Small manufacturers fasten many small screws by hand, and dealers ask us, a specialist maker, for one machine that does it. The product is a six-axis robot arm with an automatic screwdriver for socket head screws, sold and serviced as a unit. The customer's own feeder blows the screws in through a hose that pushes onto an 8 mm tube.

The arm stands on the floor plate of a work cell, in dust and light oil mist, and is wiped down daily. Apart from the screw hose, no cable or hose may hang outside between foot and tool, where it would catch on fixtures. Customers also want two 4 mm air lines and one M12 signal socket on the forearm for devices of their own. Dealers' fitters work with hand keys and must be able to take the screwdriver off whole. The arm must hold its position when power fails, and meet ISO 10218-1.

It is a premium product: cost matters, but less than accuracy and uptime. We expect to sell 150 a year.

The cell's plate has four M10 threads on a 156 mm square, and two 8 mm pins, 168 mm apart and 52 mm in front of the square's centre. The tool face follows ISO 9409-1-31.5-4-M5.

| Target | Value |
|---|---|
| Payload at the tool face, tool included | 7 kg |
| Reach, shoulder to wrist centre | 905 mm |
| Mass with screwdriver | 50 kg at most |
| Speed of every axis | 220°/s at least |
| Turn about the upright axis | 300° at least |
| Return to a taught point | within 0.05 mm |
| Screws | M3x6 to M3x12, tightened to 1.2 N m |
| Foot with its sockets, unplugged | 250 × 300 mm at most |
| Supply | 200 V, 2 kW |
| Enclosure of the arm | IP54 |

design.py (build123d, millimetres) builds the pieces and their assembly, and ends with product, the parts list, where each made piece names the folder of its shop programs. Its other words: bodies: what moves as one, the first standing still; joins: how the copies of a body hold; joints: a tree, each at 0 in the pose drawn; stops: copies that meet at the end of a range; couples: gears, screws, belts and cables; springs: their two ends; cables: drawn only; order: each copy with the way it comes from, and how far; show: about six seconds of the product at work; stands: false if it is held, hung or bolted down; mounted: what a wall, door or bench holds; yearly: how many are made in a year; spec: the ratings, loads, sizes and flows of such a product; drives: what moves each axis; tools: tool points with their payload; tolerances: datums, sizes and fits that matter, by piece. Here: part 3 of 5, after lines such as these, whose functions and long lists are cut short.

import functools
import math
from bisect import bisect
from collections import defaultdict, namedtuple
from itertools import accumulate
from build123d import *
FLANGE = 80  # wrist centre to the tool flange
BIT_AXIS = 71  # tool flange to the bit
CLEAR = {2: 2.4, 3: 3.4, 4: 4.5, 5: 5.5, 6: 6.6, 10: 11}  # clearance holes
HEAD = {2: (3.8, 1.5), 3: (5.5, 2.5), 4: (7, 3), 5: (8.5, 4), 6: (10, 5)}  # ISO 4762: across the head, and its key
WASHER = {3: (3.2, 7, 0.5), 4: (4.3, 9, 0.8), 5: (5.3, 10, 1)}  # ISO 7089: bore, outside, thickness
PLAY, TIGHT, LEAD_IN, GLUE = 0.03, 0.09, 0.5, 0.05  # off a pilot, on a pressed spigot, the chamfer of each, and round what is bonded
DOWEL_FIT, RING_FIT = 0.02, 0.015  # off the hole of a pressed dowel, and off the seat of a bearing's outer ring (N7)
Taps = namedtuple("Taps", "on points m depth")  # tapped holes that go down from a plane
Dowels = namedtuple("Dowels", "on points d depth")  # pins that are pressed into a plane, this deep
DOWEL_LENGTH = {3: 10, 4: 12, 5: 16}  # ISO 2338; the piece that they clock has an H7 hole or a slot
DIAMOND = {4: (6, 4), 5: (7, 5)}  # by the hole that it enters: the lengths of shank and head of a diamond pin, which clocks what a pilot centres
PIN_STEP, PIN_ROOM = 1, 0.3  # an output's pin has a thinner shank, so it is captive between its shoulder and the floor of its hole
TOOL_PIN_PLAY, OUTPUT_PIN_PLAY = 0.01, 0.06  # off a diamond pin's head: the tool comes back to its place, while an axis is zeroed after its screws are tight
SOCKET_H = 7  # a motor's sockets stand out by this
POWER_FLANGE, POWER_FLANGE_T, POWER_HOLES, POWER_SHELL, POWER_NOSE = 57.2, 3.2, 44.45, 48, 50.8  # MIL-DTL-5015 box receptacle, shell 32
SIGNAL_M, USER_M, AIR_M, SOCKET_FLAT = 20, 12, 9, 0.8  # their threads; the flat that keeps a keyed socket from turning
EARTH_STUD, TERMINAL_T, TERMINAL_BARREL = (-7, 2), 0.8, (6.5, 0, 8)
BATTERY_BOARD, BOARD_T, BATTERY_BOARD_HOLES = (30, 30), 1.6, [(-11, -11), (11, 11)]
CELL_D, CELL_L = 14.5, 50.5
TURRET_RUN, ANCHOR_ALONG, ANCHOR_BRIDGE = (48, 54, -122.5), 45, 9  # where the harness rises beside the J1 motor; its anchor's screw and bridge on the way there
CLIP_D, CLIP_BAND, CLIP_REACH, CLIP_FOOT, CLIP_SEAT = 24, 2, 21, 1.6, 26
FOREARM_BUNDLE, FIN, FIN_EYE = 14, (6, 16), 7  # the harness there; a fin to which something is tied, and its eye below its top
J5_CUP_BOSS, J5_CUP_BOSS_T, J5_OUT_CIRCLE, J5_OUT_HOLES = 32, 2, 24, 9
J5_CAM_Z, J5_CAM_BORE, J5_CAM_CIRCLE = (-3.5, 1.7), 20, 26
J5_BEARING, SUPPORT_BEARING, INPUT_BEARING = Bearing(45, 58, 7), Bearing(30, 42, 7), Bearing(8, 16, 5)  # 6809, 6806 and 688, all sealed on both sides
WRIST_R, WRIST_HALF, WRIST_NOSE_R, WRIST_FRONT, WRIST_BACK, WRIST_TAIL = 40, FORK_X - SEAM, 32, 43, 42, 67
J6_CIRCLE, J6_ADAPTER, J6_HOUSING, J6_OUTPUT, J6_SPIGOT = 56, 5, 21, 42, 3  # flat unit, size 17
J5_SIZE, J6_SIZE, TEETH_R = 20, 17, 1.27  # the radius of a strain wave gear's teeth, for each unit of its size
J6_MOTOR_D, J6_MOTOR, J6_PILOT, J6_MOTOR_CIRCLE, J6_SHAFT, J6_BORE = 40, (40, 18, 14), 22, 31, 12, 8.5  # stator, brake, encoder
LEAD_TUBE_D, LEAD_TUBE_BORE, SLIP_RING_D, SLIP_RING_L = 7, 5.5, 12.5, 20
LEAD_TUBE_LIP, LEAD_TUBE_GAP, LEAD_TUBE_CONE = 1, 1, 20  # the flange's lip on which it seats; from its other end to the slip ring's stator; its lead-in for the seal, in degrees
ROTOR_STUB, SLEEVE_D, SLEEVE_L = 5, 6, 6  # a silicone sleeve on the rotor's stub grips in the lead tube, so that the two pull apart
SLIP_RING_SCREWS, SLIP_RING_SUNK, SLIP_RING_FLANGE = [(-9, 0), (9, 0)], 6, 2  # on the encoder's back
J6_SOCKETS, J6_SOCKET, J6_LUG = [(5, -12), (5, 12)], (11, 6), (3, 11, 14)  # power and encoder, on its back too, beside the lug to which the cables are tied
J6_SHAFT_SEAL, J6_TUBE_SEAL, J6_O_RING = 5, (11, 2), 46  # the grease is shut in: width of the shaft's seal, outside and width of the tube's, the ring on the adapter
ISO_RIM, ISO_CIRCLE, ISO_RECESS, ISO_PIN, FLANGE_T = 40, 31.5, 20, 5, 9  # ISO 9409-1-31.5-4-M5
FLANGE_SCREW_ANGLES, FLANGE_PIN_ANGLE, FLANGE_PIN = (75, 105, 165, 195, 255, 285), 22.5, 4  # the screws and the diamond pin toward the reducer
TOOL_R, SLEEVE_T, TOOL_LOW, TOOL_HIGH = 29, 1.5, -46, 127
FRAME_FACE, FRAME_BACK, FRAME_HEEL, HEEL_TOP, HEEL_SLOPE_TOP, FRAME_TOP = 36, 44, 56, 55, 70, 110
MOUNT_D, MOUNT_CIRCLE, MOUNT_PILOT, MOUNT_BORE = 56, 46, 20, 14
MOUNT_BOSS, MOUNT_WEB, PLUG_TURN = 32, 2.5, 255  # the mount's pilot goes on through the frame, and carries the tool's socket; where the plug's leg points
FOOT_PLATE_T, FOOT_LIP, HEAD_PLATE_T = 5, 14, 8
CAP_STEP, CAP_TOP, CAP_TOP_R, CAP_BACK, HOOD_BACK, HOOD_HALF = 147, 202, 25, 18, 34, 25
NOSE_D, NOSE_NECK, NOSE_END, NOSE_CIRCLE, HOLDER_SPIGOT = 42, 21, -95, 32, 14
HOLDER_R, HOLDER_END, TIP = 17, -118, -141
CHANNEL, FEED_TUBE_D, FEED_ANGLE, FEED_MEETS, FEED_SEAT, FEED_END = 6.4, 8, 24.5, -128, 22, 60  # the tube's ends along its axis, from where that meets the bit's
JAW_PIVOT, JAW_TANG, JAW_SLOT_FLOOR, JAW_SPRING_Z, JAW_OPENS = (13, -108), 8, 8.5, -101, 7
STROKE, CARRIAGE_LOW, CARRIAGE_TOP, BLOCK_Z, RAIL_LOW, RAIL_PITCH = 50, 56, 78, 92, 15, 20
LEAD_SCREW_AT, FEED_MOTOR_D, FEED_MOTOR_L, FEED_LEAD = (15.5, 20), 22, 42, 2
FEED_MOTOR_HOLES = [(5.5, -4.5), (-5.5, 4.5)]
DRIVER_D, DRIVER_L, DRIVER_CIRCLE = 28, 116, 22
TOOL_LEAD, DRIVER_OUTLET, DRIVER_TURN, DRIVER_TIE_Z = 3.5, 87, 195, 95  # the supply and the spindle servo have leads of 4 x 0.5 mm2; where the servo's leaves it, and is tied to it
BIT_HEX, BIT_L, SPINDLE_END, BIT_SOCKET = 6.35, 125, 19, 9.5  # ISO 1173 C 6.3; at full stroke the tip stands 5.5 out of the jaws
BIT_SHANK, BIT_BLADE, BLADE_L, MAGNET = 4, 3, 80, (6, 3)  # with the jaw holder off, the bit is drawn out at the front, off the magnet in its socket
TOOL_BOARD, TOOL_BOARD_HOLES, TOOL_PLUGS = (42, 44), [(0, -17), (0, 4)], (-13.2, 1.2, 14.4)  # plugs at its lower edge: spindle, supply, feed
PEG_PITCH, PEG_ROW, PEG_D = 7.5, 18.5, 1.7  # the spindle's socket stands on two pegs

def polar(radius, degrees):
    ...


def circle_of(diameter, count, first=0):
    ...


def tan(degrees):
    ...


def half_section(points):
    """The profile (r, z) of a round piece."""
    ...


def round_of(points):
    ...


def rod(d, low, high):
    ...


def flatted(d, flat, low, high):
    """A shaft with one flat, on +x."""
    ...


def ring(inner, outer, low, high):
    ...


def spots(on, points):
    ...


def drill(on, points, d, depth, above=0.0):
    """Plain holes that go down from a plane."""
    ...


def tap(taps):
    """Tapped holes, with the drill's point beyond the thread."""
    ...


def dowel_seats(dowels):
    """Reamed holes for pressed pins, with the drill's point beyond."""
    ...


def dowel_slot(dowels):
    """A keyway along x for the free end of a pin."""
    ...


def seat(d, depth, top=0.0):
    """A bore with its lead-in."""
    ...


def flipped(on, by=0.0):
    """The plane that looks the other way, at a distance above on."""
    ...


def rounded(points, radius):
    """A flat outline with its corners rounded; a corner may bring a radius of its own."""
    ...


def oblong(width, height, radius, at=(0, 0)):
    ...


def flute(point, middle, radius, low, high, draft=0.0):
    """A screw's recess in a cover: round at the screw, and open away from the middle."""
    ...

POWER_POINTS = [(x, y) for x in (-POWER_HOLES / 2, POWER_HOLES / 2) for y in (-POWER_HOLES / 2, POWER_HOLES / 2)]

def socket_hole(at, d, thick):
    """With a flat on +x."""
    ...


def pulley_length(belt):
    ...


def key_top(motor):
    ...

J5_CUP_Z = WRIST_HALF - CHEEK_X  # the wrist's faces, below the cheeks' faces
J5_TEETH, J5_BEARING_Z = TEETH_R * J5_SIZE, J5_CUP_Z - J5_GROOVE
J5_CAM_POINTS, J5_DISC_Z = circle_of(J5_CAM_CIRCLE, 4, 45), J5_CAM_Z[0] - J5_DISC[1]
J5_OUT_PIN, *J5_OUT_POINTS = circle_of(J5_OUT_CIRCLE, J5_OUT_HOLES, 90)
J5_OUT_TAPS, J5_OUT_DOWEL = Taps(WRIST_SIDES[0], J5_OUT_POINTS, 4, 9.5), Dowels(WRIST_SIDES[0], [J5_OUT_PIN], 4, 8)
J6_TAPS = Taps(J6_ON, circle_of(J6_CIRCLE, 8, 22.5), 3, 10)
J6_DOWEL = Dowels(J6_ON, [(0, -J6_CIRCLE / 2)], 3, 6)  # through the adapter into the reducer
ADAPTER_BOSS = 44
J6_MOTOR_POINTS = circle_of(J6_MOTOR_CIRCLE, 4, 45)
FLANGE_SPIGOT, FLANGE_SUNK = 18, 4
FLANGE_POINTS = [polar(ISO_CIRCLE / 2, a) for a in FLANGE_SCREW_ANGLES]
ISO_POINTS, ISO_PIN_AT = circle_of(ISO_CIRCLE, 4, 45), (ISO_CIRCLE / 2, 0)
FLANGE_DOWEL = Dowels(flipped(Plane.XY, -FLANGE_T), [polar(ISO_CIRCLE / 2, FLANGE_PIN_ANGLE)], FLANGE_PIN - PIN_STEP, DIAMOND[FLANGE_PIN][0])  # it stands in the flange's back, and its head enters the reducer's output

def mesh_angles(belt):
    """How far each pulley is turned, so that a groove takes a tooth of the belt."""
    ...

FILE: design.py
def make_j5_flexspline():
    bore, floor = INPUT_BEARING.outside / 2, J5_CUP_Z + J5_CUP_BOSS_T
    with BuildPart() as cup:
        revolve(half_section([(bore, J5_CUP_Z), (J5_CUP_BOSS / 2, J5_CUP_Z), (J5_CUP_BOSS / 2, floor - 0.5), (J5_TEETH, floor - 0.5), (J5_TEETH, J5_CAM_Z[1]), (J5_TEETH - 0.8, J5_CAM_Z[1]),
                              (J5_TEETH - 0.8, floor), (bore, floor)]), Axis.Z)
        drill(Plane.XY.offset(floor), J5_OUT_POINTS, CLEAR[4], J5_CUP_BOSS_T)
        drill(Plane.XY.offset(floor), J5_OUT_DOWEL.points, J5_OUT_DOWEL.d, J5_CUP_BOSS_T)
    return cup.part


def make_j5_wave_generator():
    with BuildPart() as generator:
        add(ring(J5_CAM_BORE, 2 * J5_TEETH - 1.8, *J5_CAM_Z))
        drill(Plane.XY.offset(J5_CAM_Z[1]), J5_CAM_POINTS, 3, J5_CAM_Z[1] - J5_CAM_Z[0])
    return generator.part


def make_outer_ring(bearing):
    return make_ring((bearing.bore + bearing.outside) / 2, bearing.outside, bearing.width)


def make_inner_ring(bearing):
    return make_ring(bearing.bore, (bearing.bore + bearing.outside) / 2 - 0.1, bearing.width)


def make_key(width, length):
    with BuildPart() as key:
        with BuildSketch():
            SlotOverall(length, width)
        extrude(amount=width)
    return key.part


J6_RISE, J6_TEETH = FLANGE - FLANGE_T - WRIST_FRONT - J6_ADAPTER, TEETH_R * J6_SIZE


def make_j6_reducer_housing():
    groove = J6_O_RING / 2 - 0.2
    with BuildPart() as housing:
        revolve(half_section([(ADAPTER_BOSS / 2, 0), (groove, 0), (groove, 1.2), (groove + 2, 1.2), (groove + 2, 0), (WRIST_NOSE_R, 0), (WRIST_NOSE_R, J6_HOUSING - 0.8), (WRIST_NOSE_R - 0.8, J6_HOUSING),
                              (J6_OUTPUT / 2 + 0.1, J6_HOUSING), (J6_OUTPUT / 2 + 0.1, 12.3), (J6_TEETH + 0.1, 12.3), (J6_TEETH + 0.1, 2), (ADAPTER_BOSS / 2, 2)]), Axis.Z)
        drill(Plane.XY.offset(J6_HOUSING), J6_TAPS.points, CLEAR[3], J6_HOUSING)
        drill(Plane.XY.offset(6), J6_DOWEL.points, J6_DOWEL.d, 6)
    return housing.part

def make_j6_reducer_output():
    with BuildPart() as output:
        revolve(half_section([(J6_BORE / 2, 13), (9, 13), (9, 11), (J6_TEETH - 0.8, 11), (J6_TEETH - 0.8, 3), (J6_TEETH, 3), (J6_TEETH, 12), (J6_OUTPUT / 2, 12), (J6_OUTPUT / 2, J6_RISE), (FLANGE_SPIGOT / 2, J6_RISE),
                              (FLANGE_SPIGOT / 2, J6_RISE - 3), (J6_BORE / 2, J6_RISE - 3)]), Axis.Z)
        drill(Plane.XY.offset(J6_RISE), FLANGE_POINTS, 3, 8)
        drill(flipped(Plane.XY, J6_RISE), FLANGE_DOWEL.points, FLANGE_PIN, 0, DIAMOND[FLANGE_PIN][1] + PIN_ROOM)
    return output.part


J6_SEAL_Z = 10.5  # in the wave generator's hub


def make_j6_reducer_input():
    top = J6_SEAL_Z + J6_TUBE_SEAL[1]
    with BuildPart() as generator:
        add([rod(2 * J6_TEETH - 1.8, 3, 10), rod(16, 10, top)])
        add([flatted(J6_SHAFT + PLAY, (J6_SHAFT + PLAY) / 2 - 0.7, 3, 10), rod(J6_BORE, 10, top), rod(J6_TUBE_SEAL[0], J6_SEAL_Z, top)], mode=Mode.SUBTRACT)
    return generator.part


J6_REACH = J6_SPIGOT + J6_ADAPTER + 10


def make_j6_stator():
    """Its face is on z = 0, and the shaft points up."""
    with BuildPart() as stator:
        add([rod(J6_MOTOR_D, -J6_MOTOR[0], 0), rod(J6_PILOT - PLAY, 0, 2)])
        add([rod(J6_SHAFT + 0.2, -J6_MOTOR[0], 2), rod(23, 5 - J6_MOTOR[0], -7)], mode=Mode.SUBTRACT)
        drill(Plane.XY, J6_MOTOR_POINTS, 3, 6)
    return stator.part


def make_j6_rotor():
    back = -J6_MOTOR[0] - J6_MOTOR[1]
    with BuildPart() as rotor:
        add([rod(J6_SHAFT, back - 4, J6_REACH - 8), flatted(J6_SHAFT, J6_SHAFT / 2 - 0.7, J6_REACH - 8, J6_REACH), rod(22, 6 - J6_MOTOR[0], -8), rod(29, -J6_MOTOR[0] - 4, -J6_MOTOR[0] - 2), rod(28, back - 4, back - 3)])
        add(rod(J6_BORE, back - 4, J6_REACH), mode=Mode.SUBTRACT)
    return rotor.part


def make_j6_brake():
    with BuildPart() as brake:
        revolve(half_section([(15, 0), (J6_MOTOR_D / 2, 0), (J6_MOTOR_D / 2, -J6_MOTOR[1]), (J6_SHAFT / 2 + 0.2, -J6_MOTOR[1]), (J6_SHAFT / 2 + 0.2, -4.2), (15, -4.2)]), Axis.Z)
    return brake.part


def make_j6_encoder():
    outer, bore, back = J6_MOTOR_D / 2 - 3, SLIP_RING_D / 2 + 0.02, -J6_MOTOR[2]
    with BuildPart() as encoder:
        revolve(half_section([(outer - 2, 0), (outer, 0), (outer, back), (bore, back), (bore, -5), (outer - 2, -5)]), Axis.Z)
        with Locations(*[(x, y, back) for x, y in J6_SOCKETS]):
            Box(*J6_SOCKET, SOCKET_H, align=(Align.CENTER, Align.CENTER, Align.MAX))
        with Locations((-J6_MOTOR_D / 2 + 1, 0, back + 5)):
            Box(*J6_LUG[:2], J6_LUG[2] + 5, align=(Align.MIN, Align.CENTER, Align.MAX))
        drill(flipped(Plane.XY, back), SLIP_RING_SCREWS, 2, 6)
    return encoder.part


def make_slip_ring_stator():
    """Its front is on z = 0, in the encoder's back."""
    with BuildPart() as stator:
        add(rod(SLIP_RING_D, -SLIP_RING_L, 0))
        with BuildSketch(Plane.XY.offset(-SLIP_RING_SUNK)):
            SlotOverall(24, 14)
        extrude(amount=-SLIP_RING_FLANGE)
        add(rod(LEAD_TUBE_D - 1, 3 - SLIP_RING_L, 0), mode=Mode.SUBTRACT)
        drill(Plane.XY.offset(-SLIP_RING_SUNK), SLIP_RING_SCREWS, CLEAR[2], SLIP_RING_FLANGE)
    return stator.part


def make_slip_ring_rotor():
    with BuildPart() as rotor:
        add([rod(LEAD_TUBE_D - 1.15, 3.2 - SLIP_RING_L, 0), rod(ROTOR_STUB, 0, LEAD_TUBE_GAP + SLEEVE_L)])
    return rotor.part


Link = namedtuple("Link", "plug socket")  # a wire-to-wire connector: high, wide and long; the plug, on the harness, passes every cable tube
TOOL_LINK, USER_LINK = Link((6.9, 7.4, 14), (8.9, 9.4, 17)), Link((10, 5, 12), (12, 7, 16))


def keyed_outline(link, more=0.0):
    x, y = (size / 2 + more for size in link.plug[:2])
    return rounded([(-x, -y), (x, -y), (x, y - 1.5), (x - 1.5, y), (-x, y)], 0)


def make_inline_socket(link):
    """Its mouth is on z = 0 and looks up; a cut corner keys it."""
    with BuildPart() as socket:
        Box(*link.socket, align=(Align.CENTER, Align.CENTER, Align.MAX))
        extrude(keyed_outline(link, 0.1), -link.plug[2] / 2, mode=Mode.SUBTRACT)
    return socket.part


def make_inline_plug(link):
    with BuildPart() as plug:
        extrude(keyed_outline(link), link.plug[2] / 2, both=True)
    return plug.part


TOOL_SOCKET_M, TOOL_SOCKET_THREAD, TOOL_SOCKET_TAIL = 9, 6, 13  # push-pull connector, size 0
PLUG_D, PLUG_NOSE, PLUG_KNEE, PLUG_LEG = 9.5, (7, 9), 16.5, 23


def plug_nose(more=0.0):
    """With its key on -x."""
    with BuildSketch() as outline:
        Circle(PLUG_NOSE[0] / 2 + more)
        Rectangle(PLUG_NOSE[0] / 2 + 0.4 + more, 1 + 2 * more, align=(Align.MAX, Align.CENTER))
    return outline.sketch


def make_tool_socket():
    """It is fitted from behind: its collar lies on z = 0, and its mouth looks down."""
    with BuildPart() as socket:
        add([flatted(TOOL_SOCKET_M, TOOL_SOCKET_M / 2 - SOCKET_FLAT, -TOOL_SOCKET_THREAD, 0), rod(12, 0, 2.5), rod(TOOL_SOCKET_M, 2.5, TOOL_SOCKET_TAIL)])
        extrude(Plane.XY.offset(-TOOL_SOCKET_THREAD) * plug_nose(0.02), PLUG_NOSE[1], mode=Mode.SUBTRACT)
    return socket.part


def make_tool_plug():
    """An elbow plug; the socket's mouth is on z = 0, and the cable leaves along +x."""
    with BuildPart() as plug:
        extrude(plug_nose(), -PLUG_NOSE[1])
        add([rod(PLUG_D - 0.5, 0, PLUG_KNEE), Plane.YZ * Pos(0, PLUG_KNEE) * rod(PLUG_D - 0.5, 0, PLUG_LEG)])
        with Locations((0, 0, PLUG_KNEE)):
            Box(PLUG_D, PLUG_D, PLUG_D)
    return plug.part


def make_ring(inner, outer, width):
    with BuildPart() as part:
        add(ring(inner, outer, 0, width))
    return part.part


def make_panel_socket(d, collar, nose, tail):
    """The panel's face is on z = 0."""
    with BuildPart() as socket:
        add([flatted(d, d / 2 - SOCKET_FLAT, -tail, 0), rod(d, 0, nose), rod(collar, 0, 2)])
        add(rod(d - 4, 4, nose), mode=Mode.SUBTRACT)
        with Locations((0, 0, 4)), PolarLocations(d / 2 - 4, d // 2 - 2):
            Cylinder(0.5, nose - 6, align=(Align.CENTER, Align.CENTER, Align.MIN))
    return socket.part


POWER_TAIL = 14


def make_power_socket():
    """The panel's face is on z = 0. Insert 32-7: seven heavy contacts in the middle of 28 light ones."""
    floor, top = POWER_FLANGE_T + 3, POWER_FLANGE_T + 19
    with BuildPart() as socket:
        extrude(oblong(POWER_FLANGE, POWER_FLANGE, 5), POWER_FLANGE_T)
        add([rod(POWER_SHELL, -POWER_TAIL, 0), rod(POWER_NOSE, 0, top)])
        add(rod(POWER_NOSE - 6, floor, top), mode=Mode.SUBTRACT)
        add(Pos(-1.5, -POWER_NOSE / 2 + 2, floor) * Solid.make_box(3, 2.5, top - floor - 1))  # key
        for d, points in ((2.4, [(0, 0), *circle_of(11, 6)]), (1.6, [*circle_of(23, 12), *circle_of(34, 16)])):
            add([Pos(*p) * rod(d, floor, top - 6) for p in points])
        drill(Plane.XY.offset(POWER_FLANGE_T), POWER_POINTS, CLEAR[4], POWER_FLANGE_T)
    return socket.part


def make_air_fitting():
    with BuildPart() as fitting:
        add([rod(AIR_M, -10, 11), rod(9.5, 11, 12.5)])
        with BuildSketch():
            RegularPolygon(AIR_M / 2 + 1, 6, major_radius=False)
        extrude(amount=3)
        Hole(2)
    return fitting.part


def make_panel_nut(d, across):
    with BuildPart() as nut:
        with BuildSketch():
            RegularPolygon(across / 2, 6, major_radius=False)
            Circle(d / 2, mode=Mode.SUBTRACT)
        extrude(amount=3)
    return nut.part


def make_ring_nut(d):
    with BuildPart() as nut:
        add(ring(d, d + 4, 0, 3))
        with Locations((0, 0, 3)):
            Box(2, d + 6, 2, mode=Mode.SUBTRACT)
    return nut.part


def make_ring_terminal():
    """Its barrel is bent upright."""
    reach, _, high = TERMINAL_BARREL
    with BuildPart() as terminal:
        with BuildSketch():
            Circle(4)
            Rectangle(reach, 3, align=(Align.MIN, Align.CENTER))
            Circle(2.15, mode=Mode.SUBTRACT)
        extrude(amount=TERMINAL_T)
        add(Pos(reach, 0) * rod(3.4, 0, high))
    return terminal.part


def make_blanking_plug():
    with BuildPart() as plug:
        add([rod(19, 0, 5), rod(USER_M, -6, 0)])
        fillet(plug.edges().sort_by(Axis.Z)[-1], 1.5)
    return plug.part


def make_cell():
    with BuildPart() as cell:
        add([rod(CELL_D, -CELL_L / 2, CELL_L / 2 - 1.5), rod(5, 0, CELL_L / 2)])
    return cell.part


def make_cable_tie(d, below, width):
    """Over something round, and straight across at a distance below its centre."""
    with BuildPart() as tie:
        with BuildSketch():
            for more, mode in ((1, Mode.ADD), (0, Mode.SUBTRACT)):
                Circle(d / 2 + more, mode=mode)
                Rectangle(d + 2 * more, below + more, align=(Align.CENTER, Align.MAX), mode=mode)
        extrude(amount=width / 2, both=True)
    return tie.part


def make_square_tie(across, high, width):
    """Round something square, from z = 0 up; x runs through it."""
    with BuildPart() as tie:
        with BuildSketch(Plane.YZ):
            with Locations((0, high / 2)):
                RectangleRounded(across + 2, high + 2, 1)
                Rectangle(across, high, mode=Mode.SUBTRACT)
        extrude(amount=width / 2, both=True)
    return tie.part


def make_round_tie(d, lead, width):
    """Round something round, and a lead that lies against it on +x."""
    apart = (d + lead) / 2
    angle = math.degrees(math.acos((d - lead) / 2 / apart))
    with BuildPart() as tie:
        with BuildSketch():
            for more, mode in ((1, Mode.ADD), (0, Mode.SUBTRACT)):
                (x, y), (u, v) = polar(d / 2 + more, angle), polar(lead / 2 + more, angle)
                Circle(d / 2 + more, mode=mode)
                Polygon((x, y), (x, -y), (apart + u, -v), (apart + u, v), align=None, mode=mode)
                with Locations((apart, 0)):
                    Circle(lead / 2 + more, mode=mode)
        extrude(amount=width / 2, both=True)
    return tie.part


ANCHOR_W, ANCHOR_H, ANCHOR_FOOT, ANCHOR_TUNNEL = 9.5, 3.2, 1.2, 1.2
FIN_TIE = FIN_EYE - 2.4  # where a tie lies in a fin's eye, below the fin's top


def make_tie_anchor():
    """Its screw hole is at the origin, and the tie passes under its bridge."""
    with BuildPart() as anchor:
        extrude(oblong(19, ANCHOR_W, 2, (-4.5, 0)), ANCHOR_H)
        with Locations((0.5, 0, ANCHOR_FOOT)):
            Box(10, 10, 3, align=(Align.CENTER, Align.CENTER, Align.MIN), mode=Mode.SUBTRACT)
        with Locations((-ANCHOR_BRIDGE, 0)):
            Box(4.2, 10, 2 * ANCHOR_TUNNEL, mode=Mode.SUBTRACT)
        drill(Plane.XY.offset(ANCHOR_FOOT), [(0, 0)], 4.3, ANCHOR_FOOT)
    return anchor.part


def make_harness_clip():
    """Its screw hole is at the origin, and its foot on z = 0."""
    r = CLIP_D / 2 + CLIP_BAND
    with BuildPart() as clip:
        with BuildSketch(Plane.XZ):
            with Locations((CLIP_REACH, r)):
                Circle(r)
            Polygon((-6, 0), (CLIP_REACH - 3, 0), (CLIP_REACH - 3, CLIP_FOOT), (-6, CLIP_FOOT), align=None)
            with Locations((CLIP_REACH, r)):
                Circle(CLIP_D / 2, mode=Mode.SUBTRACT)
        extrude(amount=6, both=True)
        drill(Plane.XY.offset(CLIP_FOOT), [(0, 0)], 5.3, CLIP_FOOT)
    return clip.part


def key_socket(across, top, depth):
    with BuildSketch(Plane.XY.offset(top)) as hexagon:
        RegularPolygon(across / 2, 6, major_radius=False)
    extrude(hexagon.sketch, -depth, mode=Mode.SUBTRACT)


def make_cap_screw(m, length):
    with BuildPart() as screw:
        revolve(half_section([(0, -length), (0.38 * m, -length), (m / 2, 0.12 * m - length), (m / 2, 0), (HEAD[m][0] / 2, 0), (HEAD[m][0] / 2, 0.9 * m), (0.45 * HEAD[m][0], m), (0, m)]), Axis.Z)
        key_socket(HEAD[m][1], m, 0.55 * m)
    return screw.part


def make_button_screw(m, length):
    with BuildPart() as screw:
        revolve(half_section([(0, -length), (0.38 * m, -length), (m / 2, 0.12 * m - length), (m / 2, 0), (0.95 * m, 0), (0.95 * m, 0.08 * m), (0.8 * m, 0.3 * m), (0.45 * m, 0.55 * m), (0, 0.55 * m)]), Axis.Z)
        key_socket(HEAD[m][1] - 0.5, 0.55 * m, 0.35 * m)
    return screw.part


def make_set_screw(m, length):
    with BuildPart() as screw:
        revolve(half_section([(0, -length), (0.38 * m, -length), (m / 2, 0.12 * m - length), (m / 2, 0), (0, 0)]), Axis.Z)
        key_socket(m / 2, 0, m / 2)
    return screw.part


def make_nut(m):
    with BuildPart() as nut:
        with BuildSketch():
            RegularPolygon(HEAD[m][0] / 2, 6, major_radius=False)
            Circle(m / 2, mode=Mode.SUBTRACT)
        extrude(amount=0.8 * m)
    return nut.part


def make_diamond_pin(d, play=OUTPUT_PIN_PLAY, thinner=PIN_STEP):
    """Its shank stands on z = 0; the head below bears only along y, so it clocks what a pilot centres."""
    (shank, head), r = DIAMOND[d], (d - thinner) / 2
    with BuildPart() as pin:
        add(round_of([(0, -head), (d / 2 - LEAD_IN, -head), ((d - play) / 2, LEAD_IN - head), ((d - play) / 2, 0), (0, 0)]))
        with BuildSketch():
            Polygon((0, -0.65 * d), (0.4 * d, 0), (0, 0.65 * d), (-0.4 * d, 0), align=None)
        extrude(amount=-head, mode=Mode.INTERSECT)
        add(round_of([(0, 0), (r, 0), (r, shank - LEAD_IN), (r - LEAD_IN, shank), (0, shank)]))
    return pin.part


def make_pin(d, length):
    with BuildPart() as pin:
        Cylinder(d / 2, length, align=(Align.CENTER, Align.CENTER, Align.MIN))
        chamfer(pin.edges().filter_by(GeomType.CIRCLE), 0.1 * d)
    return pin.part


# ================================================================ screwdriver
INNER_R = TOOL_R - SLEEVE_T - 0.1
MOUNT_T = BIT_AXIS - FRAME_HEEL
MOUNT_TAPS = Taps(Plane.XY.offset(MOUNT_T), [polar(MOUNT_CIRCLE / 2, a) for a in (15, 150, 255)], 4, 9)  # with the sleeve off, a key reaches each between the screwdriver's parts
MOUNT_DOWEL = Dowels(MOUNT_TAPS.on, [polar(MOUNT_CIRCLE / 2, 195)], 4, 6)
TOOL_MOUNT = [(MOUNT_BORE / 2, -3), ((ISO_RECESS - PLAY) / 2 - LEAD_IN, -3), ((ISO_RECESS - PLAY) / 2, LEAD_IN - 3), ((ISO_RECESS - PLAY) / 2, 0), (MOUNT_D / 2 - 1, 0), (MOUNT_D / 2, 1), (MOUNT_D / 2, MOUNT_T),
              ((MOUNT_PILOT - PLAY) / 2, MOUNT_T), ((MOUNT_PILOT - PLAY) / 2, MOUNT_T + 3), (MOUNT_PILOT / 2 - LEAD_IN, MOUNT_T + 4), (MOUNT_PILOT / 2 - LEAD_IN, MOUNT_BOSS - LEAD_IN), (MOUNT_PILOT / 2 - 2 * LEAD_IN, MOUNT_BOSS),
              (0, MOUNT_BOSS), (0, MOUNT_BOSS - MOUNT_WEB), (MOUNT_BORE / 2, MOUNT_BOSS - MOUNT_WEB)]
TOOL_SOCKET_ON = Plane((0, 0, MOUNT_BOSS - MOUNT_WEB), (*polar(1, PLUG_TURN), 0), (0, 0, 1))
FRAME_ON = Plane((0, FRAME_FACE, 0), (1, 0, 0), (0, -1, 0))
RAIL_TAPS = Taps(FRAME_ON, [(0, RAIL_LOW + 7.5 + RAIL_PITCH * k) for k in range(5)], 3, 8)
RAIL_W = 9
RAIL_DOWELS = Dowels(FRAME_ON, [(RAIL_W / 2 + 1.5, z) for z in (RAIL_LOW + 3, HEEL_TOP)], 3, 8.5)  # the rail is pushed against them
BLOCK_L, BLOCK_W, BLOCK_TOP = 29, 20, FRAME_FACE - 10  # miniature rail, size 9
END_STOP_TAPS = Taps(FRAME_ON, [(-9, BLOCK_Z - STROKE - BLOCK_L / 2 - HEAD[4][0] / 2)], 4, 9)
LEAD_TAPS = Taps(FRAME_ON, [(-21.5, 60)], 4, 8)  # for the anchor of the two leads
FRAME_LOW_TAPS = Taps(Plane((0, 0, TOOL_LOW), (1, 0, 0), (0, 0, -1)), [(-14, -46), (14, -46)], 4, 9)
FRAME_LOW_DOWELS = Dowels(FRAME_LOW_TAPS.on, [(-22, -50), (22, -50)], 3, FOOT_PLATE_T)
FRAME_TOP_TAPS = Taps(Plane.XY.offset(FRAME_TOP), [(-12, 39), (12, 39)], 3, 9)
SIDES = [Plane((INNER_R, 0, 0), (0, 1, 0), (1, 0, 0)), Plane((-INNER_R, 0, 0), (0, 1, 0), (-1, 0, 0))]  # the sleeve's screws
FRAME_SIDE_TAPS = [Taps(on, [(43, way * (TOOL_LOW + 10))], 3, 6) for on, way in zip(SIDES, (1, -1))]
FOOT_SIDE_TAPS = [Taps(on, [(3, way * (TOOL_LOW + 8))], 3, 6) for on, way in zip(SIDES, (1, -1))]
HEAD_TAPS = Taps(Plane((0, -INNER_R, FRAME_TOP + HEAD_PLATE_T / 2), (1, 0, 0), (0, -1, 0)), [(0, 0)], 3, 6)
CAP_SCREWS = [(-23, 37), (23, 37)]
CABLE_WAY, FEED_WAY, GROMMET_D = (-19.5, 26.5), (16, 30), 5
FRAME_SUNK = 12  # counterbores of the screws to the mount


def u_outline(radius, back, corner=0.0):
    """Round toward the front, square toward the wrist."""
    with BuildSketch() as outline:
        with BuildLine():
            ThreePointArc((-radius, 0), (0, -radius), (radius, 0))
            Polyline((radius, 0), (radius, back), (-radius, back), (-radius, 0))
        make_face()
        if corner:
            fillet(outline.vertices().group_by(Axis.Y)[-1], corner)
    return outline.sketch


def make_tool_mount():
    """On the flange's face, by its ISO 9409-1 pattern."""
    top = MOUNT_TAPS.on
    with BuildPart() as mount:
        revolve(half_section(TOOL_MOUNT), Axis.Z)
        drill(top, ISO_POINTS, CLEAR[5], MOUNT_T)
        drill(top, ISO_POINTS, 9, MOUNT_T - 9)
        drill(top, [ISO_PIN_AT], ISO_PIN - DOWEL_FIT, MOUNT_T)
        add(TOOL_SOCKET_ON * socket_hole((0, 0), TOOL_SOCKET_M, MOUNT_WEB), mode=Mode.SUBTRACT)
        tap(MOUNT_TAPS)
        dowel_seats(MOUNT_DOWEL)
    return mount.part


def frame_profile():
    return rounded([(FRAME_FACE, TOOL_LOW), (FRAME_HEEL, TOOL_LOW), (FRAME_HEEL, HEEL_TOP), (FRAME_BACK, HEEL_SLOPE_TOP, 12), (FRAME_BACK, FRAME_TOP), (FRAME_FACE, FRAME_TOP)], 0)


def make_tool_frame():
    with BuildPart() as frame:
        extrude(Plane.YZ * frame_profile(), INNER_R, both=True)
        drill(FRAME_ON, [(0, 0)], MOUNT_PILOT, FRAME_HEEL - FRAME_FACE)
        drill(FRAME_ON, MOUNT_DOWEL.points, MOUNT_DOWEL.d, FRAME_HEEL - FRAME_FACE)
        drill(FRAME_ON, MOUNT_TAPS.points, CLEAR[4], FRAME_HEEL - FRAME_FACE)
        drill(FRAME_ON, MOUNT_TAPS.points, 8, FRAME_SUNK)
        for taps in (RAIL_TAPS, END_STOP_TAPS, LEAD_TAPS, FRAME_LOW_TAPS, FRAME_TOP_TAPS, *FRAME_SIDE_TAPS):
            tap(taps)
        for dowels in (RAIL_DOWELS, FRAME_LOW_DOWELS):
            dowel_seats(dowels)
    return frame.part


NOSE_POINTS, NOSE_PILOT = circle_of(NOSE_CIRCLE, 3, 90), 14
FEED_MOTOR_POINTS = [(LEAD_SCREW_AT[0] + x, LEAD_SCREW_AT[1] + y) for x, y in FEED_MOTOR_HOLES]
FOOT_UNDER = Plane((0, 0, TOOL_LOW - FOOT_PLATE_T), (1, 0, 0), (0, 0, -1))
FOOT_SLOT = FRAME_LOW_DOWELS._replace(on=FOOT_UNDER, points=FRAME_LOW_DOWELS.points[1:])
FOOT_LIP_BACK = 8.5


def foot_outlines():
    return u_outline(TOOL_R + 0.5, FRAME_HEEL, 2), u_outline(INNER_R, FOOT_LIP_BACK, 2)


def make_foot_plate():
    """The black plate under the sleeve; a step inside it centres the sleeve's front."""
    top = Plane.XY.offset(TOOL_LOW + FOOT_LIP)
    with BuildPart() as plate:
        for outline, amount in zip(foot_outlines(), (-FOOT_PLATE_T, FOOT_LIP)):
            extrude(Plane.XY.offset(TOOL_LOW) * outline, amount)
        drill(top, [(0, 0)], NOSE_PILOT, FOOT_LIP + FOOT_PLATE_T)
        drill(top, NOSE_POINTS + FEED_MOTOR_POINTS, CLEAR[3], FOOT_LIP + FOOT_PLATE_T)
        drill(FOOT_UNDER, FRAME_LOW_TAPS.points, CLEAR[4], FOOT_PLATE_T)
        drill(FOOT_UNDER, FRAME_LOW_DOWELS.points[:1], FRAME_LOW_DOWELS.d, FOOT_PLATE_T)
        dowel_slot(FOOT_SLOT)
        for taps in FOOT_SIDE_TAPS:
            tap(taps)
    return plate.part


def head_window():
    """The driver and its cable rise through it; the carriage stops under its rear edge."""
    return rounded([(-23, -2), (-12, -17), (12, -17), (17, -8), (17, 19), (-12, 19), (-12, 30), (-23, 30)], 3.5)


def make_head_plate():
    top = Plane.XY.offset(FRAME_TOP + HEAD_PLATE_T)
    with BuildPart() as plate:
        extrude(top * u_outline(INNER_R, FRAME_BACK, 1), -HEAD_PLATE_T)
        extrude(top * head_window(), -HEAD_PLATE_T, mode=Mode.SUBTRACT)
        drill(top, FRAME_TOP_TAPS.points, CLEAR[3], HEAD_PLATE_T)
        drill(top, CAP_SCREWS, 3, HEAD_PLATE_T)
        drill(top, [FEED_WAY], GROMMET_D, HEAD_PLATE_T)
        tap(HEAD_TAPS)
    return plate.part


def sleeve_side():
    """Each side of the sleeve, in y and z."""
    return [(0, TOOL_LOW), (FRAME_HEEL, TOOL_LOW), (FRAME_HEEL, HEEL_TOP), (FRAME_BACK, HEEL_SLOPE_TOP), (FRAME_BACK, TOOL_HIGH), (0, TOOL_HIGH)]


SLEEVE_SIDE_HOLES = [taps[0].points[0] for taps in (FRAME_SIDE_TAPS, FOOT_SIDE_TAPS)]


def make_tool_sleeve():
    with BuildPart() as sleeve:
        extrude(Plane.XY.offset(TOOL_LOW) * u_outline(TOOL_R, FRAME_HEEL), TOOL_HIGH - TOOL_LOW)
        extrude(Plane.XY.offset(TOOL_LOW) * u_outline(TOOL_R - SLEEVE_T, FRAME_HEEL), TOOL_HIGH - TOOL_LOW, mode=Mode.SUBTRACT)
        with BuildSketch(Plane.YZ):
            Polygon(*sleeve_side()[2:5], (FRAME_HEEL, TOOL_HIGH), align=None)
            with Locations(*SLEEVE_SIDE_HOLES):
                Circle(CLEAR[3] / 2)
        extrude(amount=TOOL_R, both=True, mode=Mode.SUBTRACT)
        drill(HEAD_TAPS.on, HEAD_TAPS.points, CLEAR[3], 1, 3)
    return sleeve.part


HOOD_ON = Plane((0, CAP_BACK, (CAP_STEP + CAP_TOP) / 2), (1, 0, 0), (0, 1, 0))
HOOD_H, CAP_WALL, BOARD_BOSS, HOOD_SEAT = CAP_TOP - CAP_STEP - 3, 2, 3, 3


def cap_body(wall, low):
    radius = lambda z: TOOL_R + (CAP_TOP_R - TOOL_R) * (z - TOOL_HIGH) / (CAP_TOP - TOOL_HIGH) - wall
    with BuildPart() as cap:
        loft([Plane.XY.offset(z) * u_outline(radius(z), FRAME_BACK - wall, 3 - wall) for z in (low, CAP_TOP - wall)])
        fillet(cap.edges().group_by(Axis.Z)[-1], 2.5 - wall)
        with Locations((0, CAP_BACK - wall, CAP_STEP - wall)):
            Box(80, 40, 80, align=(Align.CENTER, Align.MIN, Align.MIN), mode=Mode.SUBTRACT)
    return cap.part


def make_tool_cap():
    deck = FRAME_TOP + HEAD_PLATE_T
    with BuildPart() as cap:
        add(cap_body(0, TOOL_HIGH))
        add(cap_body(CAP_WALL, TOOL_HIGH - 1), mode=Mode.SUBTRACT)
        add([at * rod(8.4, deck, CAP_STEP - 1) for at in spots(Plane.XY, CAP_SCREWS)])  # posts down to the head plate
        add(Pos(-INNER_R + 0.2, FRAME_BACK - CAP_WALL, FRAME_TOP + HEAD_PLATE_T + 0.3) * Solid.make_box(2 * INNER_R - 0.4, CAP_WALL - 0.2, TOOL_HIGH - deck + 1))  # it closes the sleeve's back
        add([at * rod(6.5, -CAP_WALL, BOARD_BOSS) for at in spots(HOOD_ON, TOOL_BOARD_HOLES)])
        drill(HOOD_ON.offset(BOARD_BOSS), TOOL_BOARD_HOLES, 1.7, BOARD_BOSS + CAP_WALL)
        drill(Plane.XY.offset(CAP_STEP), CAP_SCREWS, CLEAR[3], CAP_STEP - deck)
        drill(Plane.XY.offset(CAP_STEP), CAP_SCREWS, 6, CAP_STEP - deck - 6)
        extrude(Plane.XY.offset(CAP_STEP) * oblong(2 * HOOD_HALF - 6, 10, 2, (0, CAP_BACK + 8)), -CAP_WALL, mode=Mode.SUBTRACT)  # the cables' way to the board
    return cap.part


def make_board_hood():
    """The grey hood behind the cap, open toward the cap and downward; its posts clamp the board."""
    deep, board = HOOD_BACK - CAP_BACK, BOARD_BOSS + BOARD_T
    with BuildPart() as hood:
        with Locations((0, 1.2, 0.3)):
            Box(2 * HOOD_HALF, HOOD_H, deep - 0.3, align=(Align.CENTER, Align.CENTER, Align.MIN))
        fillet([e for e in hood.edges() if e.center().Z > 1 and e.center().Y < HOOD_H / 2], 2)
        with Locations((0, 2.7, 0)):
            Box(2 * HOOD_HALF - 3, HOOD_H, deep - 2.5, align=(Align.CENTER, Align.CENTER, Align.MIN), mode=Mode.SUBTRACT)
        add([at * rod(7, board, deep - 1) for at in spots(Plane.XY, TOOL_BOARD_HOLES)])
        drill(Plane.XY.offset(deep), TOOL_BOARD_HOLES, 2.5, deep)
        drill(Plane.XY.offset(deep), TOOL_BOARD_HOLES, 4.6, deep - board - HOOD_SEAT)
    return hood.part


PEG_POINTS = [(TOOL_PLUGS[0] + side * PEG_PITCH / 2, PEG_ROW) for side in (-1, 1)]


def make_tool_board():
    with BuildPart() as board:
        extrude(oblong(*TOOL_BOARD, 1), BOARD_T)
        drill(Plane.XY.offset(BOARD_T), TOOL_BOARD_HOLES, 2.4, BOARD_T)
        drill(Plane.XY.offset(BOARD_T), PEG_POINTS, PEG_D, BOARD_T)
    return board.part


NOSE_TOP = TOOL_LOW - FOOT_PLATE_T
NOSE_TAPS = Taps(Plane.XY.offset(NOSE_TOP), NOSE_POINTS, 3, 8)
BUSH_D, BUSH_L, BIT_WAY, HOLDER_DEPTH = 6, 6, 8, 15  # the bit's bush is in the jaw holder, and its hexagon passes the nose
NOSE_SET_ON = Plane((0, NOSE_NECK / 2, NOSE_END + 8), (1, 0, 0), (0, 1, 0))
NOSE_OUTSIDE = [((NOSE_PILOT - PLAY) / 2 - LEAD_IN, NOSE_TOP + 3), ((NOSE_PILOT - PLAY) / 2, NOSE_TOP + 2.5), ((NOSE_PILOT - PLAY) / 2, NOSE_TOP), (NOSE_D / 2, NOSE_TOP), (NOSE_D / 2, NOSE_TOP - 10),
                (NOSE_D / 2 - 3, NOSE_TOP - 17), (NOSE_NECK / 2, NOSE_TOP - 25), (NOSE_NECK / 2, NOSE_END)]
NOSE_INSIDE = [(HOLDER_SPIGOT / 2 + LEAD_IN, NOSE_END), (HOLDER_SPIGOT / 2, NOSE_END + LEAD_IN), (HOLDER_SPIGOT / 2, NOSE_END + HOLDER_DEPTH + 1),
               (BIT_WAY / 2, NOSE_END + HOLDER_DEPTH + 1), (BIT_WAY / 2, NOSE_TOP + 3)]


def make_nose():
    with BuildPart() as nose:
        revolve(half_section(NOSE_OUTSIDE + NOSE_INSIDE), Axis.Z)
        tap(NOSE_TAPS)
        drill(NOSE_SET_ON, [(0, 0)], 4, 6, 1)
    return nose.part


FEED_ON = Plane((0, 0, FEED_MEETS), (0, -1, 0), (-math.sin(math.radians(FEED_ANGLE)), 0, math.cos(math.radians(FEED_ANGLE))))
BUSH_Z = NOSE_END + HOLDER_DEPTH - BUSH_L
HOLDER = [(BUSH_D / 2, NOSE_END + HOLDER_DEPTH), ((HOLDER_SPIGOT - PLAY) / 2 - LEAD_IN, NOSE_END + HOLDER_DEPTH), ((HOLDER_SPIGOT - PLAY) / 2, NOSE_END + HOLDER_DEPTH - LEAD_IN), ((HOLDER_SPIGOT - PLAY) / 2, NOSE_END),
          (HOLDER_R - 2, NOSE_END), (HOLDER_R, NOSE_END - 2), (HOLDER_R, JAW_PIVOT[1] - 2), (HOLDER_R - 2.5, HOLDER_END), (BIT_BLADE / 2 + 0.5, HOLDER_END), (BIT_BLADE / 2 + 0.5, BUSH_Z), (BUSH_D / 2, BUSH_Z)]
FEED_NOTCH = FEED_SEAT + 7
JAW_PIN, JAW_SPRING_D, JAW_WIRE, JAW_SPRING_SEAT, JAW_TAIL = 3, 4, 0.6, 4.5, 12
JAW_TOP, JAW_SHOULDER, JAW_STEP, JAW_RELIEF = NOSE_END - 2.5, HOLDER_END - 0.5, JAW_PIVOT[1] - 3, JAW_SLOT_FLOOR + 1.5


def feed_notch():
    """Where the feed tube leaves the holder's flank."""
    return flute((0, 0), (0, 1), FEED_TUBE_D / 2 + 1, FEED_NOTCH, FEED_END)


def make_jaw_holder():
    with BuildPart() as holder:
        revolve(half_section(HOLDER), Axis.Z)
        add([FEED_ON * rod(CHANNEL, 0, FEED_END), FEED_ON * rod(FEED_TUBE_D + GLUE, FEED_SEAT, FEED_END), FEED_ON * feed_notch()], mode=Mode.SUBTRACT)
        for turn in (0, 180):
            with Locations(Rot(0, 0, turn) * Pos(0, JAW_SLOT_FLOOR, HOLDER_END)):
                Box(JAW_TANG + 0.1, 12, NOSE_END - HOLDER_END, align=(Align.CENTER, Align.MIN, Align.MIN), mode=Mode.SUBTRACT)
            drill(Plane(Rot(0, 0, turn) * Location(Plane((0, JAW_SLOT_FLOOR, JAW_SPRING_Z), (1, 0, 0), (0, 1, 0)))), [(0, 0)], JAW_SPRING_D + 0.3, JAW_SLOT_FLOOR - JAW_SPRING_SEAT)
        drill(Plane.YZ.offset(HOLDER_R), [(side * JAW_PIVOT[0], JAW_PIVOT[1]) for side in (-1, 1)], JAW_PIN - DOWEL_FIT, 2 * HOLDER_R)
    return holder.part


JAW_OUTSIDE = [(3.5, TIP), (7.5, TIP + 7), (11, TIP + 14), (HOLDER_R - 2.5, JAW_SHOULDER), (HOLDER_R, JAW_PIVOT[1] - 2), (HOLDER_R, JAW_TOP)]
FUNNEL, THROAT, JAW_BORE, TAPER, SPLIT = 16, 6.2, 3.2, 14, 0.05
THROAT_Z = JAW_SHOULDER - (FUNNEL - THROAT) / 2 / tan(30)
# One slender taper leads the screw's tip into the bore and holds its head, which opens the jaws when the bit pushes.
# They then close on the head's rim, and keep the screw on the bit until even an M3x6 is 2 mm into its thread. Pointing above level, the blow air stays on until the bit is in the head.
JAW_INSIDE = [(FUNNEL / 2, JAW_TOP), (FUNNEL / 2, JAW_SHOULDER), (THROAT / 2, THROAT_Z), (JAW_BORE / 2, THROAT_Z - (THROAT - JAW_BORE) / 2 / tan(TAPER)), (JAW_BORE / 2, TIP)]


def make_jaw():
    """Half a bullet nose, with a tang that hangs in the holder."""
    with BuildPart() as jaw:
        revolve(half_section(JAW_OUTSIDE + JAW_INSIDE), Axis.Z)
        with BuildSketch(Plane.YZ):
            Polygon((-20, TIP), (SPLIT, TIP), (SPLIT, JAW_SHOULDER), (JAW_SLOT_FLOOR, JAW_SHOULDER), (JAW_SLOT_FLOOR, JAW_STEP), (JAW_RELIEF, JAW_STEP), (JAW_RELIEF, JAW_TOP), (-20, JAW_TOP), align=None)
        extrude(amount=20, both=True, mode=Mode.SUBTRACT)
        with Locations(*[(side * (JAW_TANG / 2 + 10), 0, JAW_SHOULDER) for side in (-1, 1)]):
            Box(20, 40, 30, align=(Align.CENTER, Align.CENTER, Align.MIN), mode=Mode.SUBTRACT)
        drill(Plane((0, JAW_RELIEF, JAW_SPRING_Z), (1, 0, 0), (0, -1, 0)), [(0, 0)], JAW_SPRING_D + 0.3, JAW_TAIL - JAW_RELIEF)
        drill(Plane.YZ.offset(JAW_TANG / 2), [JAW_PIVOT], JAW_PIN + 0.1, JAW_TANG)
    return jaw.part


def make_feed_tube():
    with BuildPart() as tube:
        with BuildSketch():
            Circle(FEED_TUBE_D / 2)
            Circle(CHANNEL / 2, mode=Mode.SUBTRACT)
        extrude(amount=FEED_END - FEED_SEAT)
    return tube.part


def make_jaw_spring():
    with BuildPart() as spring:
        add(ring(JAW_SPRING_D - 2 * JAW_WIRE, JAW_SPRING_D, 0, JAW_TAIL - JAW_SPRING_SEAT))
    return spring.part


SPINDLE_D, SPINDLE_BEARING, BEARING_W, COUPLING = 8, 16, 5, 4  # bearings 688; the driver's hexagon
BEARING_SEAT, JOURNAL = SPINDLE_BEARING, SPINDLE_D + 0.005  # H7 and k5: only the rings that turn are tight, so the bearings keep their clearance
CARRIAGE_LIP, LEG_T, BLOCK_THREAD = 2.5, 5.5, 3  # the lip lies against the block's reference side, and sets the spindle in line with the bush
CARRIAGE_OUTLINE = [(-16, -16), (16, -16), (24, 12), (24, BLOCK_TOP + CARRIAGE_LIP, 2), (-13.5, BLOCK_TOP + CARRIAGE_LIP, 2), (-16, 12)]
BLOCK_POINTS = [(x, BLOCK_Z + z) for x in (-7.5, 7.5) for z in (-5, 5)]
DRIVER_POINTS, NUT_D, UPPER_BEARING_Z = circle_of(DRIVER_CIRCLE, 4, 45), 8, CARRIAGE_LOW + 10
PLUG_RELIEF, PLUG_RELIEF_DEPTH = (14, 28), 1.5  # under the carriage and open to its back: at the end stop it clears the tool's plug


def carriage_leg():
    left, right, front, back = -BLOCK_W / 2 - 0.5, BLOCK_W / 2 + CARRIAGE_LIP, BLOCK_TOP - LEG_T, BLOCK_TOP + CARRIAGE_LIP
    return rounded([(left, front), (right, front, 2), (right, back, 0), (left, back, 0)], 1)


def plug_relief():
    return oblong(*PLUG_RELIEF, 5.5, (0, BLOCK_TOP))

def make_carriage():
    top = Plane.XY.offset(CARRIAGE_TOP)
    with BuildPart() as carriage:
        extrude(top * rounded(CARRIAGE_OUTLINE, 3), CARRIAGE_LOW - CARRIAGE_TOP)
        extrude(top * carriage_leg(), FRAME_TOP - CARRIAGE_TOP)
        for x, side in ((BLOCK_W / 2, Align.MAX), (BLOCK_W / 2 + CARRIAGE_LIP, Align.MIN)):  # the block's seat, on both sides of the lip
            with Locations((x, BLOCK_TOP, CARRIAGE_LOW)):
                Box(2 * BLOCK_W, CARRIAGE_LIP, FRAME_TOP - CARRIAGE_LOW, align=(side, Align.MIN, Align.MIN), mode=Mode.SUBTRACT)
        extrude(Plane.XY.offset(CARRIAGE_LOW) * plug_relief(), PLUG_RELIEF_DEPTH, mode=Mode.SUBTRACT)
        add([top * seat(BEARING_SEAT, CARRIAGE_TOP - UPPER_BEARING_Z), flipped(Plane.XY, CARRIAGE_LOW) * seat(BEARING_SEAT, BEARING_W)], mode=Mode.SUBTRACT)
        drill(top, [(0, 0)], SPINDLE_BEARING - 2, CARRIAGE_TOP - CARRIAGE_LOW)
        drill(top, [LEAD_SCREW_AT], NUT_D, CARRIAGE_TOP - CARRIAGE_LOW, above=1.5)
        drill(top, DRIVER_POINTS, 3.2, CARRIAGE_TOP - CARRIAGE_LOW)
        drill(Plane((0, BLOCK_TOP - LEG_T, 0), (1, 0, 0), (0, -1, 0)), BLOCK_POINTS, CLEAR[3], LEG_T)
    return carriage.part


CLIP_GROOVE, CLIP_Z, SPINDLE_TOP = 7.6, UPPER_BEARING_Z + BEARING_W, CARRIAGE_TOP - 3
SPINDLE = [(5, SPINDLE_END), (5.5, SPINDLE_END + 0.5), (5.5, CARRIAGE_LOW - 1), (5.2, CARRIAGE_LOW), (JOURNAL / 2, CARRIAGE_LOW), (JOURNAL / 2, CLIP_Z), (CLIP_GROOVE / 2, CLIP_Z), (CLIP_GROOVE / 2, CLIP_Z + 0.9), (JOURNAL / 2, CLIP_Z + 0.9),
           (JOURNAL / 2, SPINDLE_TOP - 0.3), (SPINDLE_D / 2 - 0.3, SPINDLE_TOP)]
SPINDLE_SOCKETS = [(COUPLING + 0.05, 6, Plane.XY.offset(SPINDLE_TOP)), (BIT_HEX + 0.05, BIT_SOCKET, flipped(Plane.XY, SPINDLE_END))]


def make_spindle():
    with BuildPart() as spindle:
        revolve(half_section([(0, SPINDLE_END), *SPINDLE, (0, SPINDLE_TOP)]), Axis.Z)
        for (across, depth, on), beyond in zip(SPINDLE_SOCKETS, (1.5, MAGNET[1])):
            drill(on, [(0, 0)], across, depth + beyond)
            with BuildSketch(on):
                RegularPolygon(across / 2, 6, major_radius=False)
            extrude(amount=-depth, mode=Mode.SUBTRACT)
    return spindle.part


def make_magnet():
    with BuildPart() as magnet:
        add(rod(MAGNET[0], 0, MAGNET[1]))
    return magnet.part


def make_bit():
    blade = BIT_BLADE / 2 - 0.02
    with BuildPart() as bit:
        with BuildSketch():
            RegularPolygon(BIT_HEX / 2, 6, major_radius=False)
        extrude(amount=-25)
        revolve(half_section([(0, -25), (BIT_SHANK / 2, -25), (BIT_SHANK / 2, BLADE_L + 2 - BIT_L), (blade, BLADE_L - BIT_L), (blade, 4 - BIT_L), (0, 4 - BIT_L)]), Axis.Z)
        with BuildSketch(Plane.XY.offset(4 - BIT_L)):
            RegularPolygon(1.25, 6, major_radius=False)
        extrude(amount=-4)
    return bit.part


def make_driver_case():
    """Planetary gear, torque sensor, servo and encoder in one case."""
    r = DRIVER_D / 2
    with BuildPart() as case:
        revolve(half_section([(3.1, -2), ((SPINDLE_BEARING - PLAY) / 2, -2), ((SPINDLE_BEARING - PLAY) / 2, 0), (r, 0), (r, 34), (r - 1, 34), (r - 1, 52), (r, 52), (r, DRIVER_L - 14), (r - 2, DRIVER_L - 14), (r - 2, DRIVER_L),
                              (0, DRIVER_L), (0, DRIVER_L - 18), (6.5, DRIVER_L - 18), (6.5, 56), (3.1, 56)]), Axis.Z)
        with Locations(Rot(0, 0, DRIVER_TURN) * Pos(r - 1, 0, DRIVER_OUTLET)):  # its lead leaves downward
            Box(TOOL_LEAD + 2, TOOL_LEAD + 2, 8, align=(Align.MIN, Align.CENTER, Align.MIN))
        drill(flipped(Plane.XY), DRIVER_POINTS, 3, 5)
    return case.part


def make_driver_shaft():
    with BuildPart() as shaft:
        add([rod(6, -2.5, 57), rod(12, 57, DRIVER_L - 19)])
        with BuildSketch(Plane.XY.offset(-2.5)):
            RegularPolygon(COUPLING / 2, 6, major_radius=False)
        extrude(amount=-6)
    return shaft.part


def make_feed_motor():
    with BuildPart() as case:
        add(rod(FEED_MOTOR_D, 0, FEED_MOTOR_L))
        add([rod(5.2, 10, FEED_MOTOR_L), rod(11, 10, FEED_MOTOR_L - 6)], mode=Mode.SUBTRACT)
        drill(Plane.XY.offset(6), FEED_MOTOR_HOLES, 3, 6)
    return case.part


def make_lead_screw():
    with BuildPart() as screw:
        add([rod(10, 10.5, FEED_MOTOR_L - 6.5), rod(5, 12, CARRIAGE_TOP - TOOL_LOW - 4)])
    return screw.part


def make_lead_nut():
    with BuildPart() as nut:
        revolve(half_section([(2.55, -2), (5.5, -2), (5.5, 0), ((NUT_D - GLUE) / 2, 0), ((NUT_D - GLUE) / 2, 12), (2.55, 12)]), Axis.Z)
    return nut.part


def make_rail():
    """On the frame's face, along y."""
    with BuildPart() as rail:
        with BuildSketch(Plane.XZ.offset(-RAIL_LOW)):
            Polygon((-4.5, 0), (4.5, 0), (4.5, 3.4), (3.7, 4.4), (4.5, 5.4), (4.5, 6.5), (-4.5, 6.5), (-4.5, 5.4), (-3.7, 4.4), (-4.5, 3.4), align=None)
        extrude(amount=RAIL_LOW - FRAME_TOP + 0.5)
        drill(Plane.XY.offset(6.5), RAIL_TAPS.points, 3.5, 6.5)
        drill(Plane.XY.offset(6.5), RAIL_TAPS.points, 6, 3.5)
    return rail.part


def make_rail_block():
    with BuildPart() as block:
        with BuildSketch(Plane.XZ):
            Polygon((-10, 2), (-4.55, 2), (-4.55, 3.42), (-3.76, 4.4), (-4.55, 5.38), (-4.55, 6.8), (4.55, 6.8), (4.55, 5.38), (3.76, 4.4), (4.55, 3.42), (4.55, 2), (10, 2), (10, 10), (-10, 10), align=None)
        extrude(amount=BLOCK_L / 2, both=True)
        drill(Plane.XY.offset(10), [(x, z - BLOCK_Z) for x, z in BLOCK_POINTS], 3, BLOCK_THREAD + 0.5)
    return block.part


def make_grommet():
    """Its collar lies on z = 0."""
    with BuildPart() as grommet:
        revolve(half_section([(1.5, 1), (3.5, 1), (3.5, 0), (GROMMET_D / 2, 0), (GROMMET_D / 2, -HEAD_PLATE_T), (3, -HEAD_PLATE_T), (2, -HEAD_PLATE_T - 1.5), (1.5, -HEAD_PLATE_T - 1.5)]), Axis.Z)
    return grommet.part


def make_circlip():
    with BuildPart() as clip:
        with BuildSketch():
            Circle(5.2)
            Circle(CLIP_GROOVE / 2, mode=Mode.SUBTRACT)
            Rectangle(8, 1.5, align=(Align.MIN, Align.CENTER), mode=Mode.SUBTRACT)
        extrude(amount=0.8)
    return clip.part


def make_tapping_screw():
    with BuildPart() as screw:
        revolve(half_section([(0, -9.5), (1.1, -8.5), (1.1, 0), (2, 0), (2, 1), (1.4, 1.6), (0, 1.6)]), Axis.Z)
    return screw.part


# ================================================================ where each copy stands, in the order of assembly
PLACES, BODIES, ORDER, JOINS = defaultdict(list), defaultdict(list), [], []
X, Y, Z = (1, 0, 0), (0, 1, 0), (0, 0, 1)


def point(at, p=(0, 0, 0)):
    return [round(v, 4) for v in (at * Pos(*p)).position]


def way(at, d=Z):
    return [round(v, 6) for v in (at * Pos(*d)).position - at.position]


def copies(piece, link, *places):
    """Sets copies of a piece on a link, and gives their names."""
    names = [f"{piece}-{len(PLACES[piece]) + k + 1}" for k in range(len(places))]
    PLACES[piece] += places
    BODIES[link] += names
    return names


def step(names, at=None, d=Z, travel=60, steps=ORDER):
    steps.append({"put": names} if at is None else {"put": names, "from": way(at, d), "travel": travel})
    return names


def put(piece, link, at, d=Z, travel=60, steps=ORDER):
    """One copy, brought in along a direction of its own."""
    return step(copies(piece, link, at), at if steps else None, d, travel, steps)[0]


def screws(kind, m, length, link, at, points, high=0.0, steps=ORDER):
    """Screws whose heads bear at a height above at; the lock is a nylon patch to DIN 267-28, which cracks no cover."""
    return step(copies(f"{kind} screw M{m}x{length} with thread lock", link, *(at * Pos(x, y, high) for x, y in points)), at, Z, length + 2, steps)


def dowels(link, at, pins, holder, length=None, steps=ORDER):
    length = length or DOWEL_LENGTH[pins.d]
    names = step(copies(f"Dowel {pins.d}x{length}", link, *(at * spot * Pos(0, 0, -pins.depth) for spot in spots(pins.on, pins.points))), at * Location(pins.on), Z, pins.depth + 2, steps)
    JOINS.extend([name, holder, "press"] for name in names)


def diamond_pin(link, at, pins, holder, steps):
    """Its head is relieved toward the pilot, which lies at the origin of the pin's plane."""
    (x, y), = pins.points
    place = at * Location(pins.on) * Pos(x, y) * Rot(0, 0, math.degrees(math.atan2(y, x))) * OVER
    JOINS.append([put(f"Diamond pin {pins.d + PIN_STEP}", link, place, DOWN, pins.depth + 2, steps), holder, "press"])


def slot_screws(m, length, link, at, points, high, frame=None, path=None):
    """Screws on washers; with a path, they come in by it."""
    step(copies(f"Washer M{m}", link, *(at * Pos(x, y, high) for x, y in points)), at, Z, 10)
    if path:
        by_way_of(frame, path)
    screws("Cap", m, length, link, at, points, high + WASHER[m][2])
    if path:
        by_way_of(frame, path)


def group(name, within=ORDER):
    within.append({"group": name, "steps": []})
    return within[-1]["steps"]


def gather(name, mark):
    """The steps from a mark on are done on the bench."""
    ORDER[mark:] = [{"group": name, "steps": [{"put": ORDER[mark]["put"]}, *ORDER[mark + 1:]]}]


def by_way_of(at, *paths):
    """The last step comes in by several moves, given from its place outward; with more than one path, each copy takes its own."""
    names = ORDER.pop()["put"]
    ORDER.extend({"put": names if len(paths) == 1 else [name], "path": [way(at, move) for move in path]} for name, path in zip(names, paths))


OVER, DOWN = Rot(180, 0, 0), (0, 0, -1)
MESH = defaultdict(dict)


def fit_pulley(piece, link, at, belt, motor, steps):
    """A flanged pulley on a keyed shaft; at is its lower face."""
    name = put(piece, link, at, DOWN if "rotor" in link else Z, 30, steps)
    screws("Set", 3, 4, link, at * Pos(key_top(motor) + 4, 0, pulley_length(belt) / 2) * Rot(0, 90, 0), [(0, 0)], steps=steps)
    return name


def fit_servo(axis, link, face, belt, motor, clock, steps):
    """Face is the motor's face, with x along the belt."""
    name, turned = f"Servo {motor.watts} W", face * Rot(0, 0, clock)
    shaft = face * Rot(0, 0, mesh_angles(belt)[1] * (-1 if axis == "J5" else 1))
    stator, rotor = copies(f"{name} stator", link, turned), copies(f"{name} rotor", f"{axis} rotor", shaft)
    step(stator + rotor + copies(f"{name} brake", link, turned * Pos(0, 0, motor.stator)) + copies(f"{name} encoder", link, turned * Pos(0, 0, motor.stator + motor.brake)), steps=steps)
    MESH[axis] |= {"motor": stator + rotor, "face": turned, "servo": motor, "link": link}
    return shaft
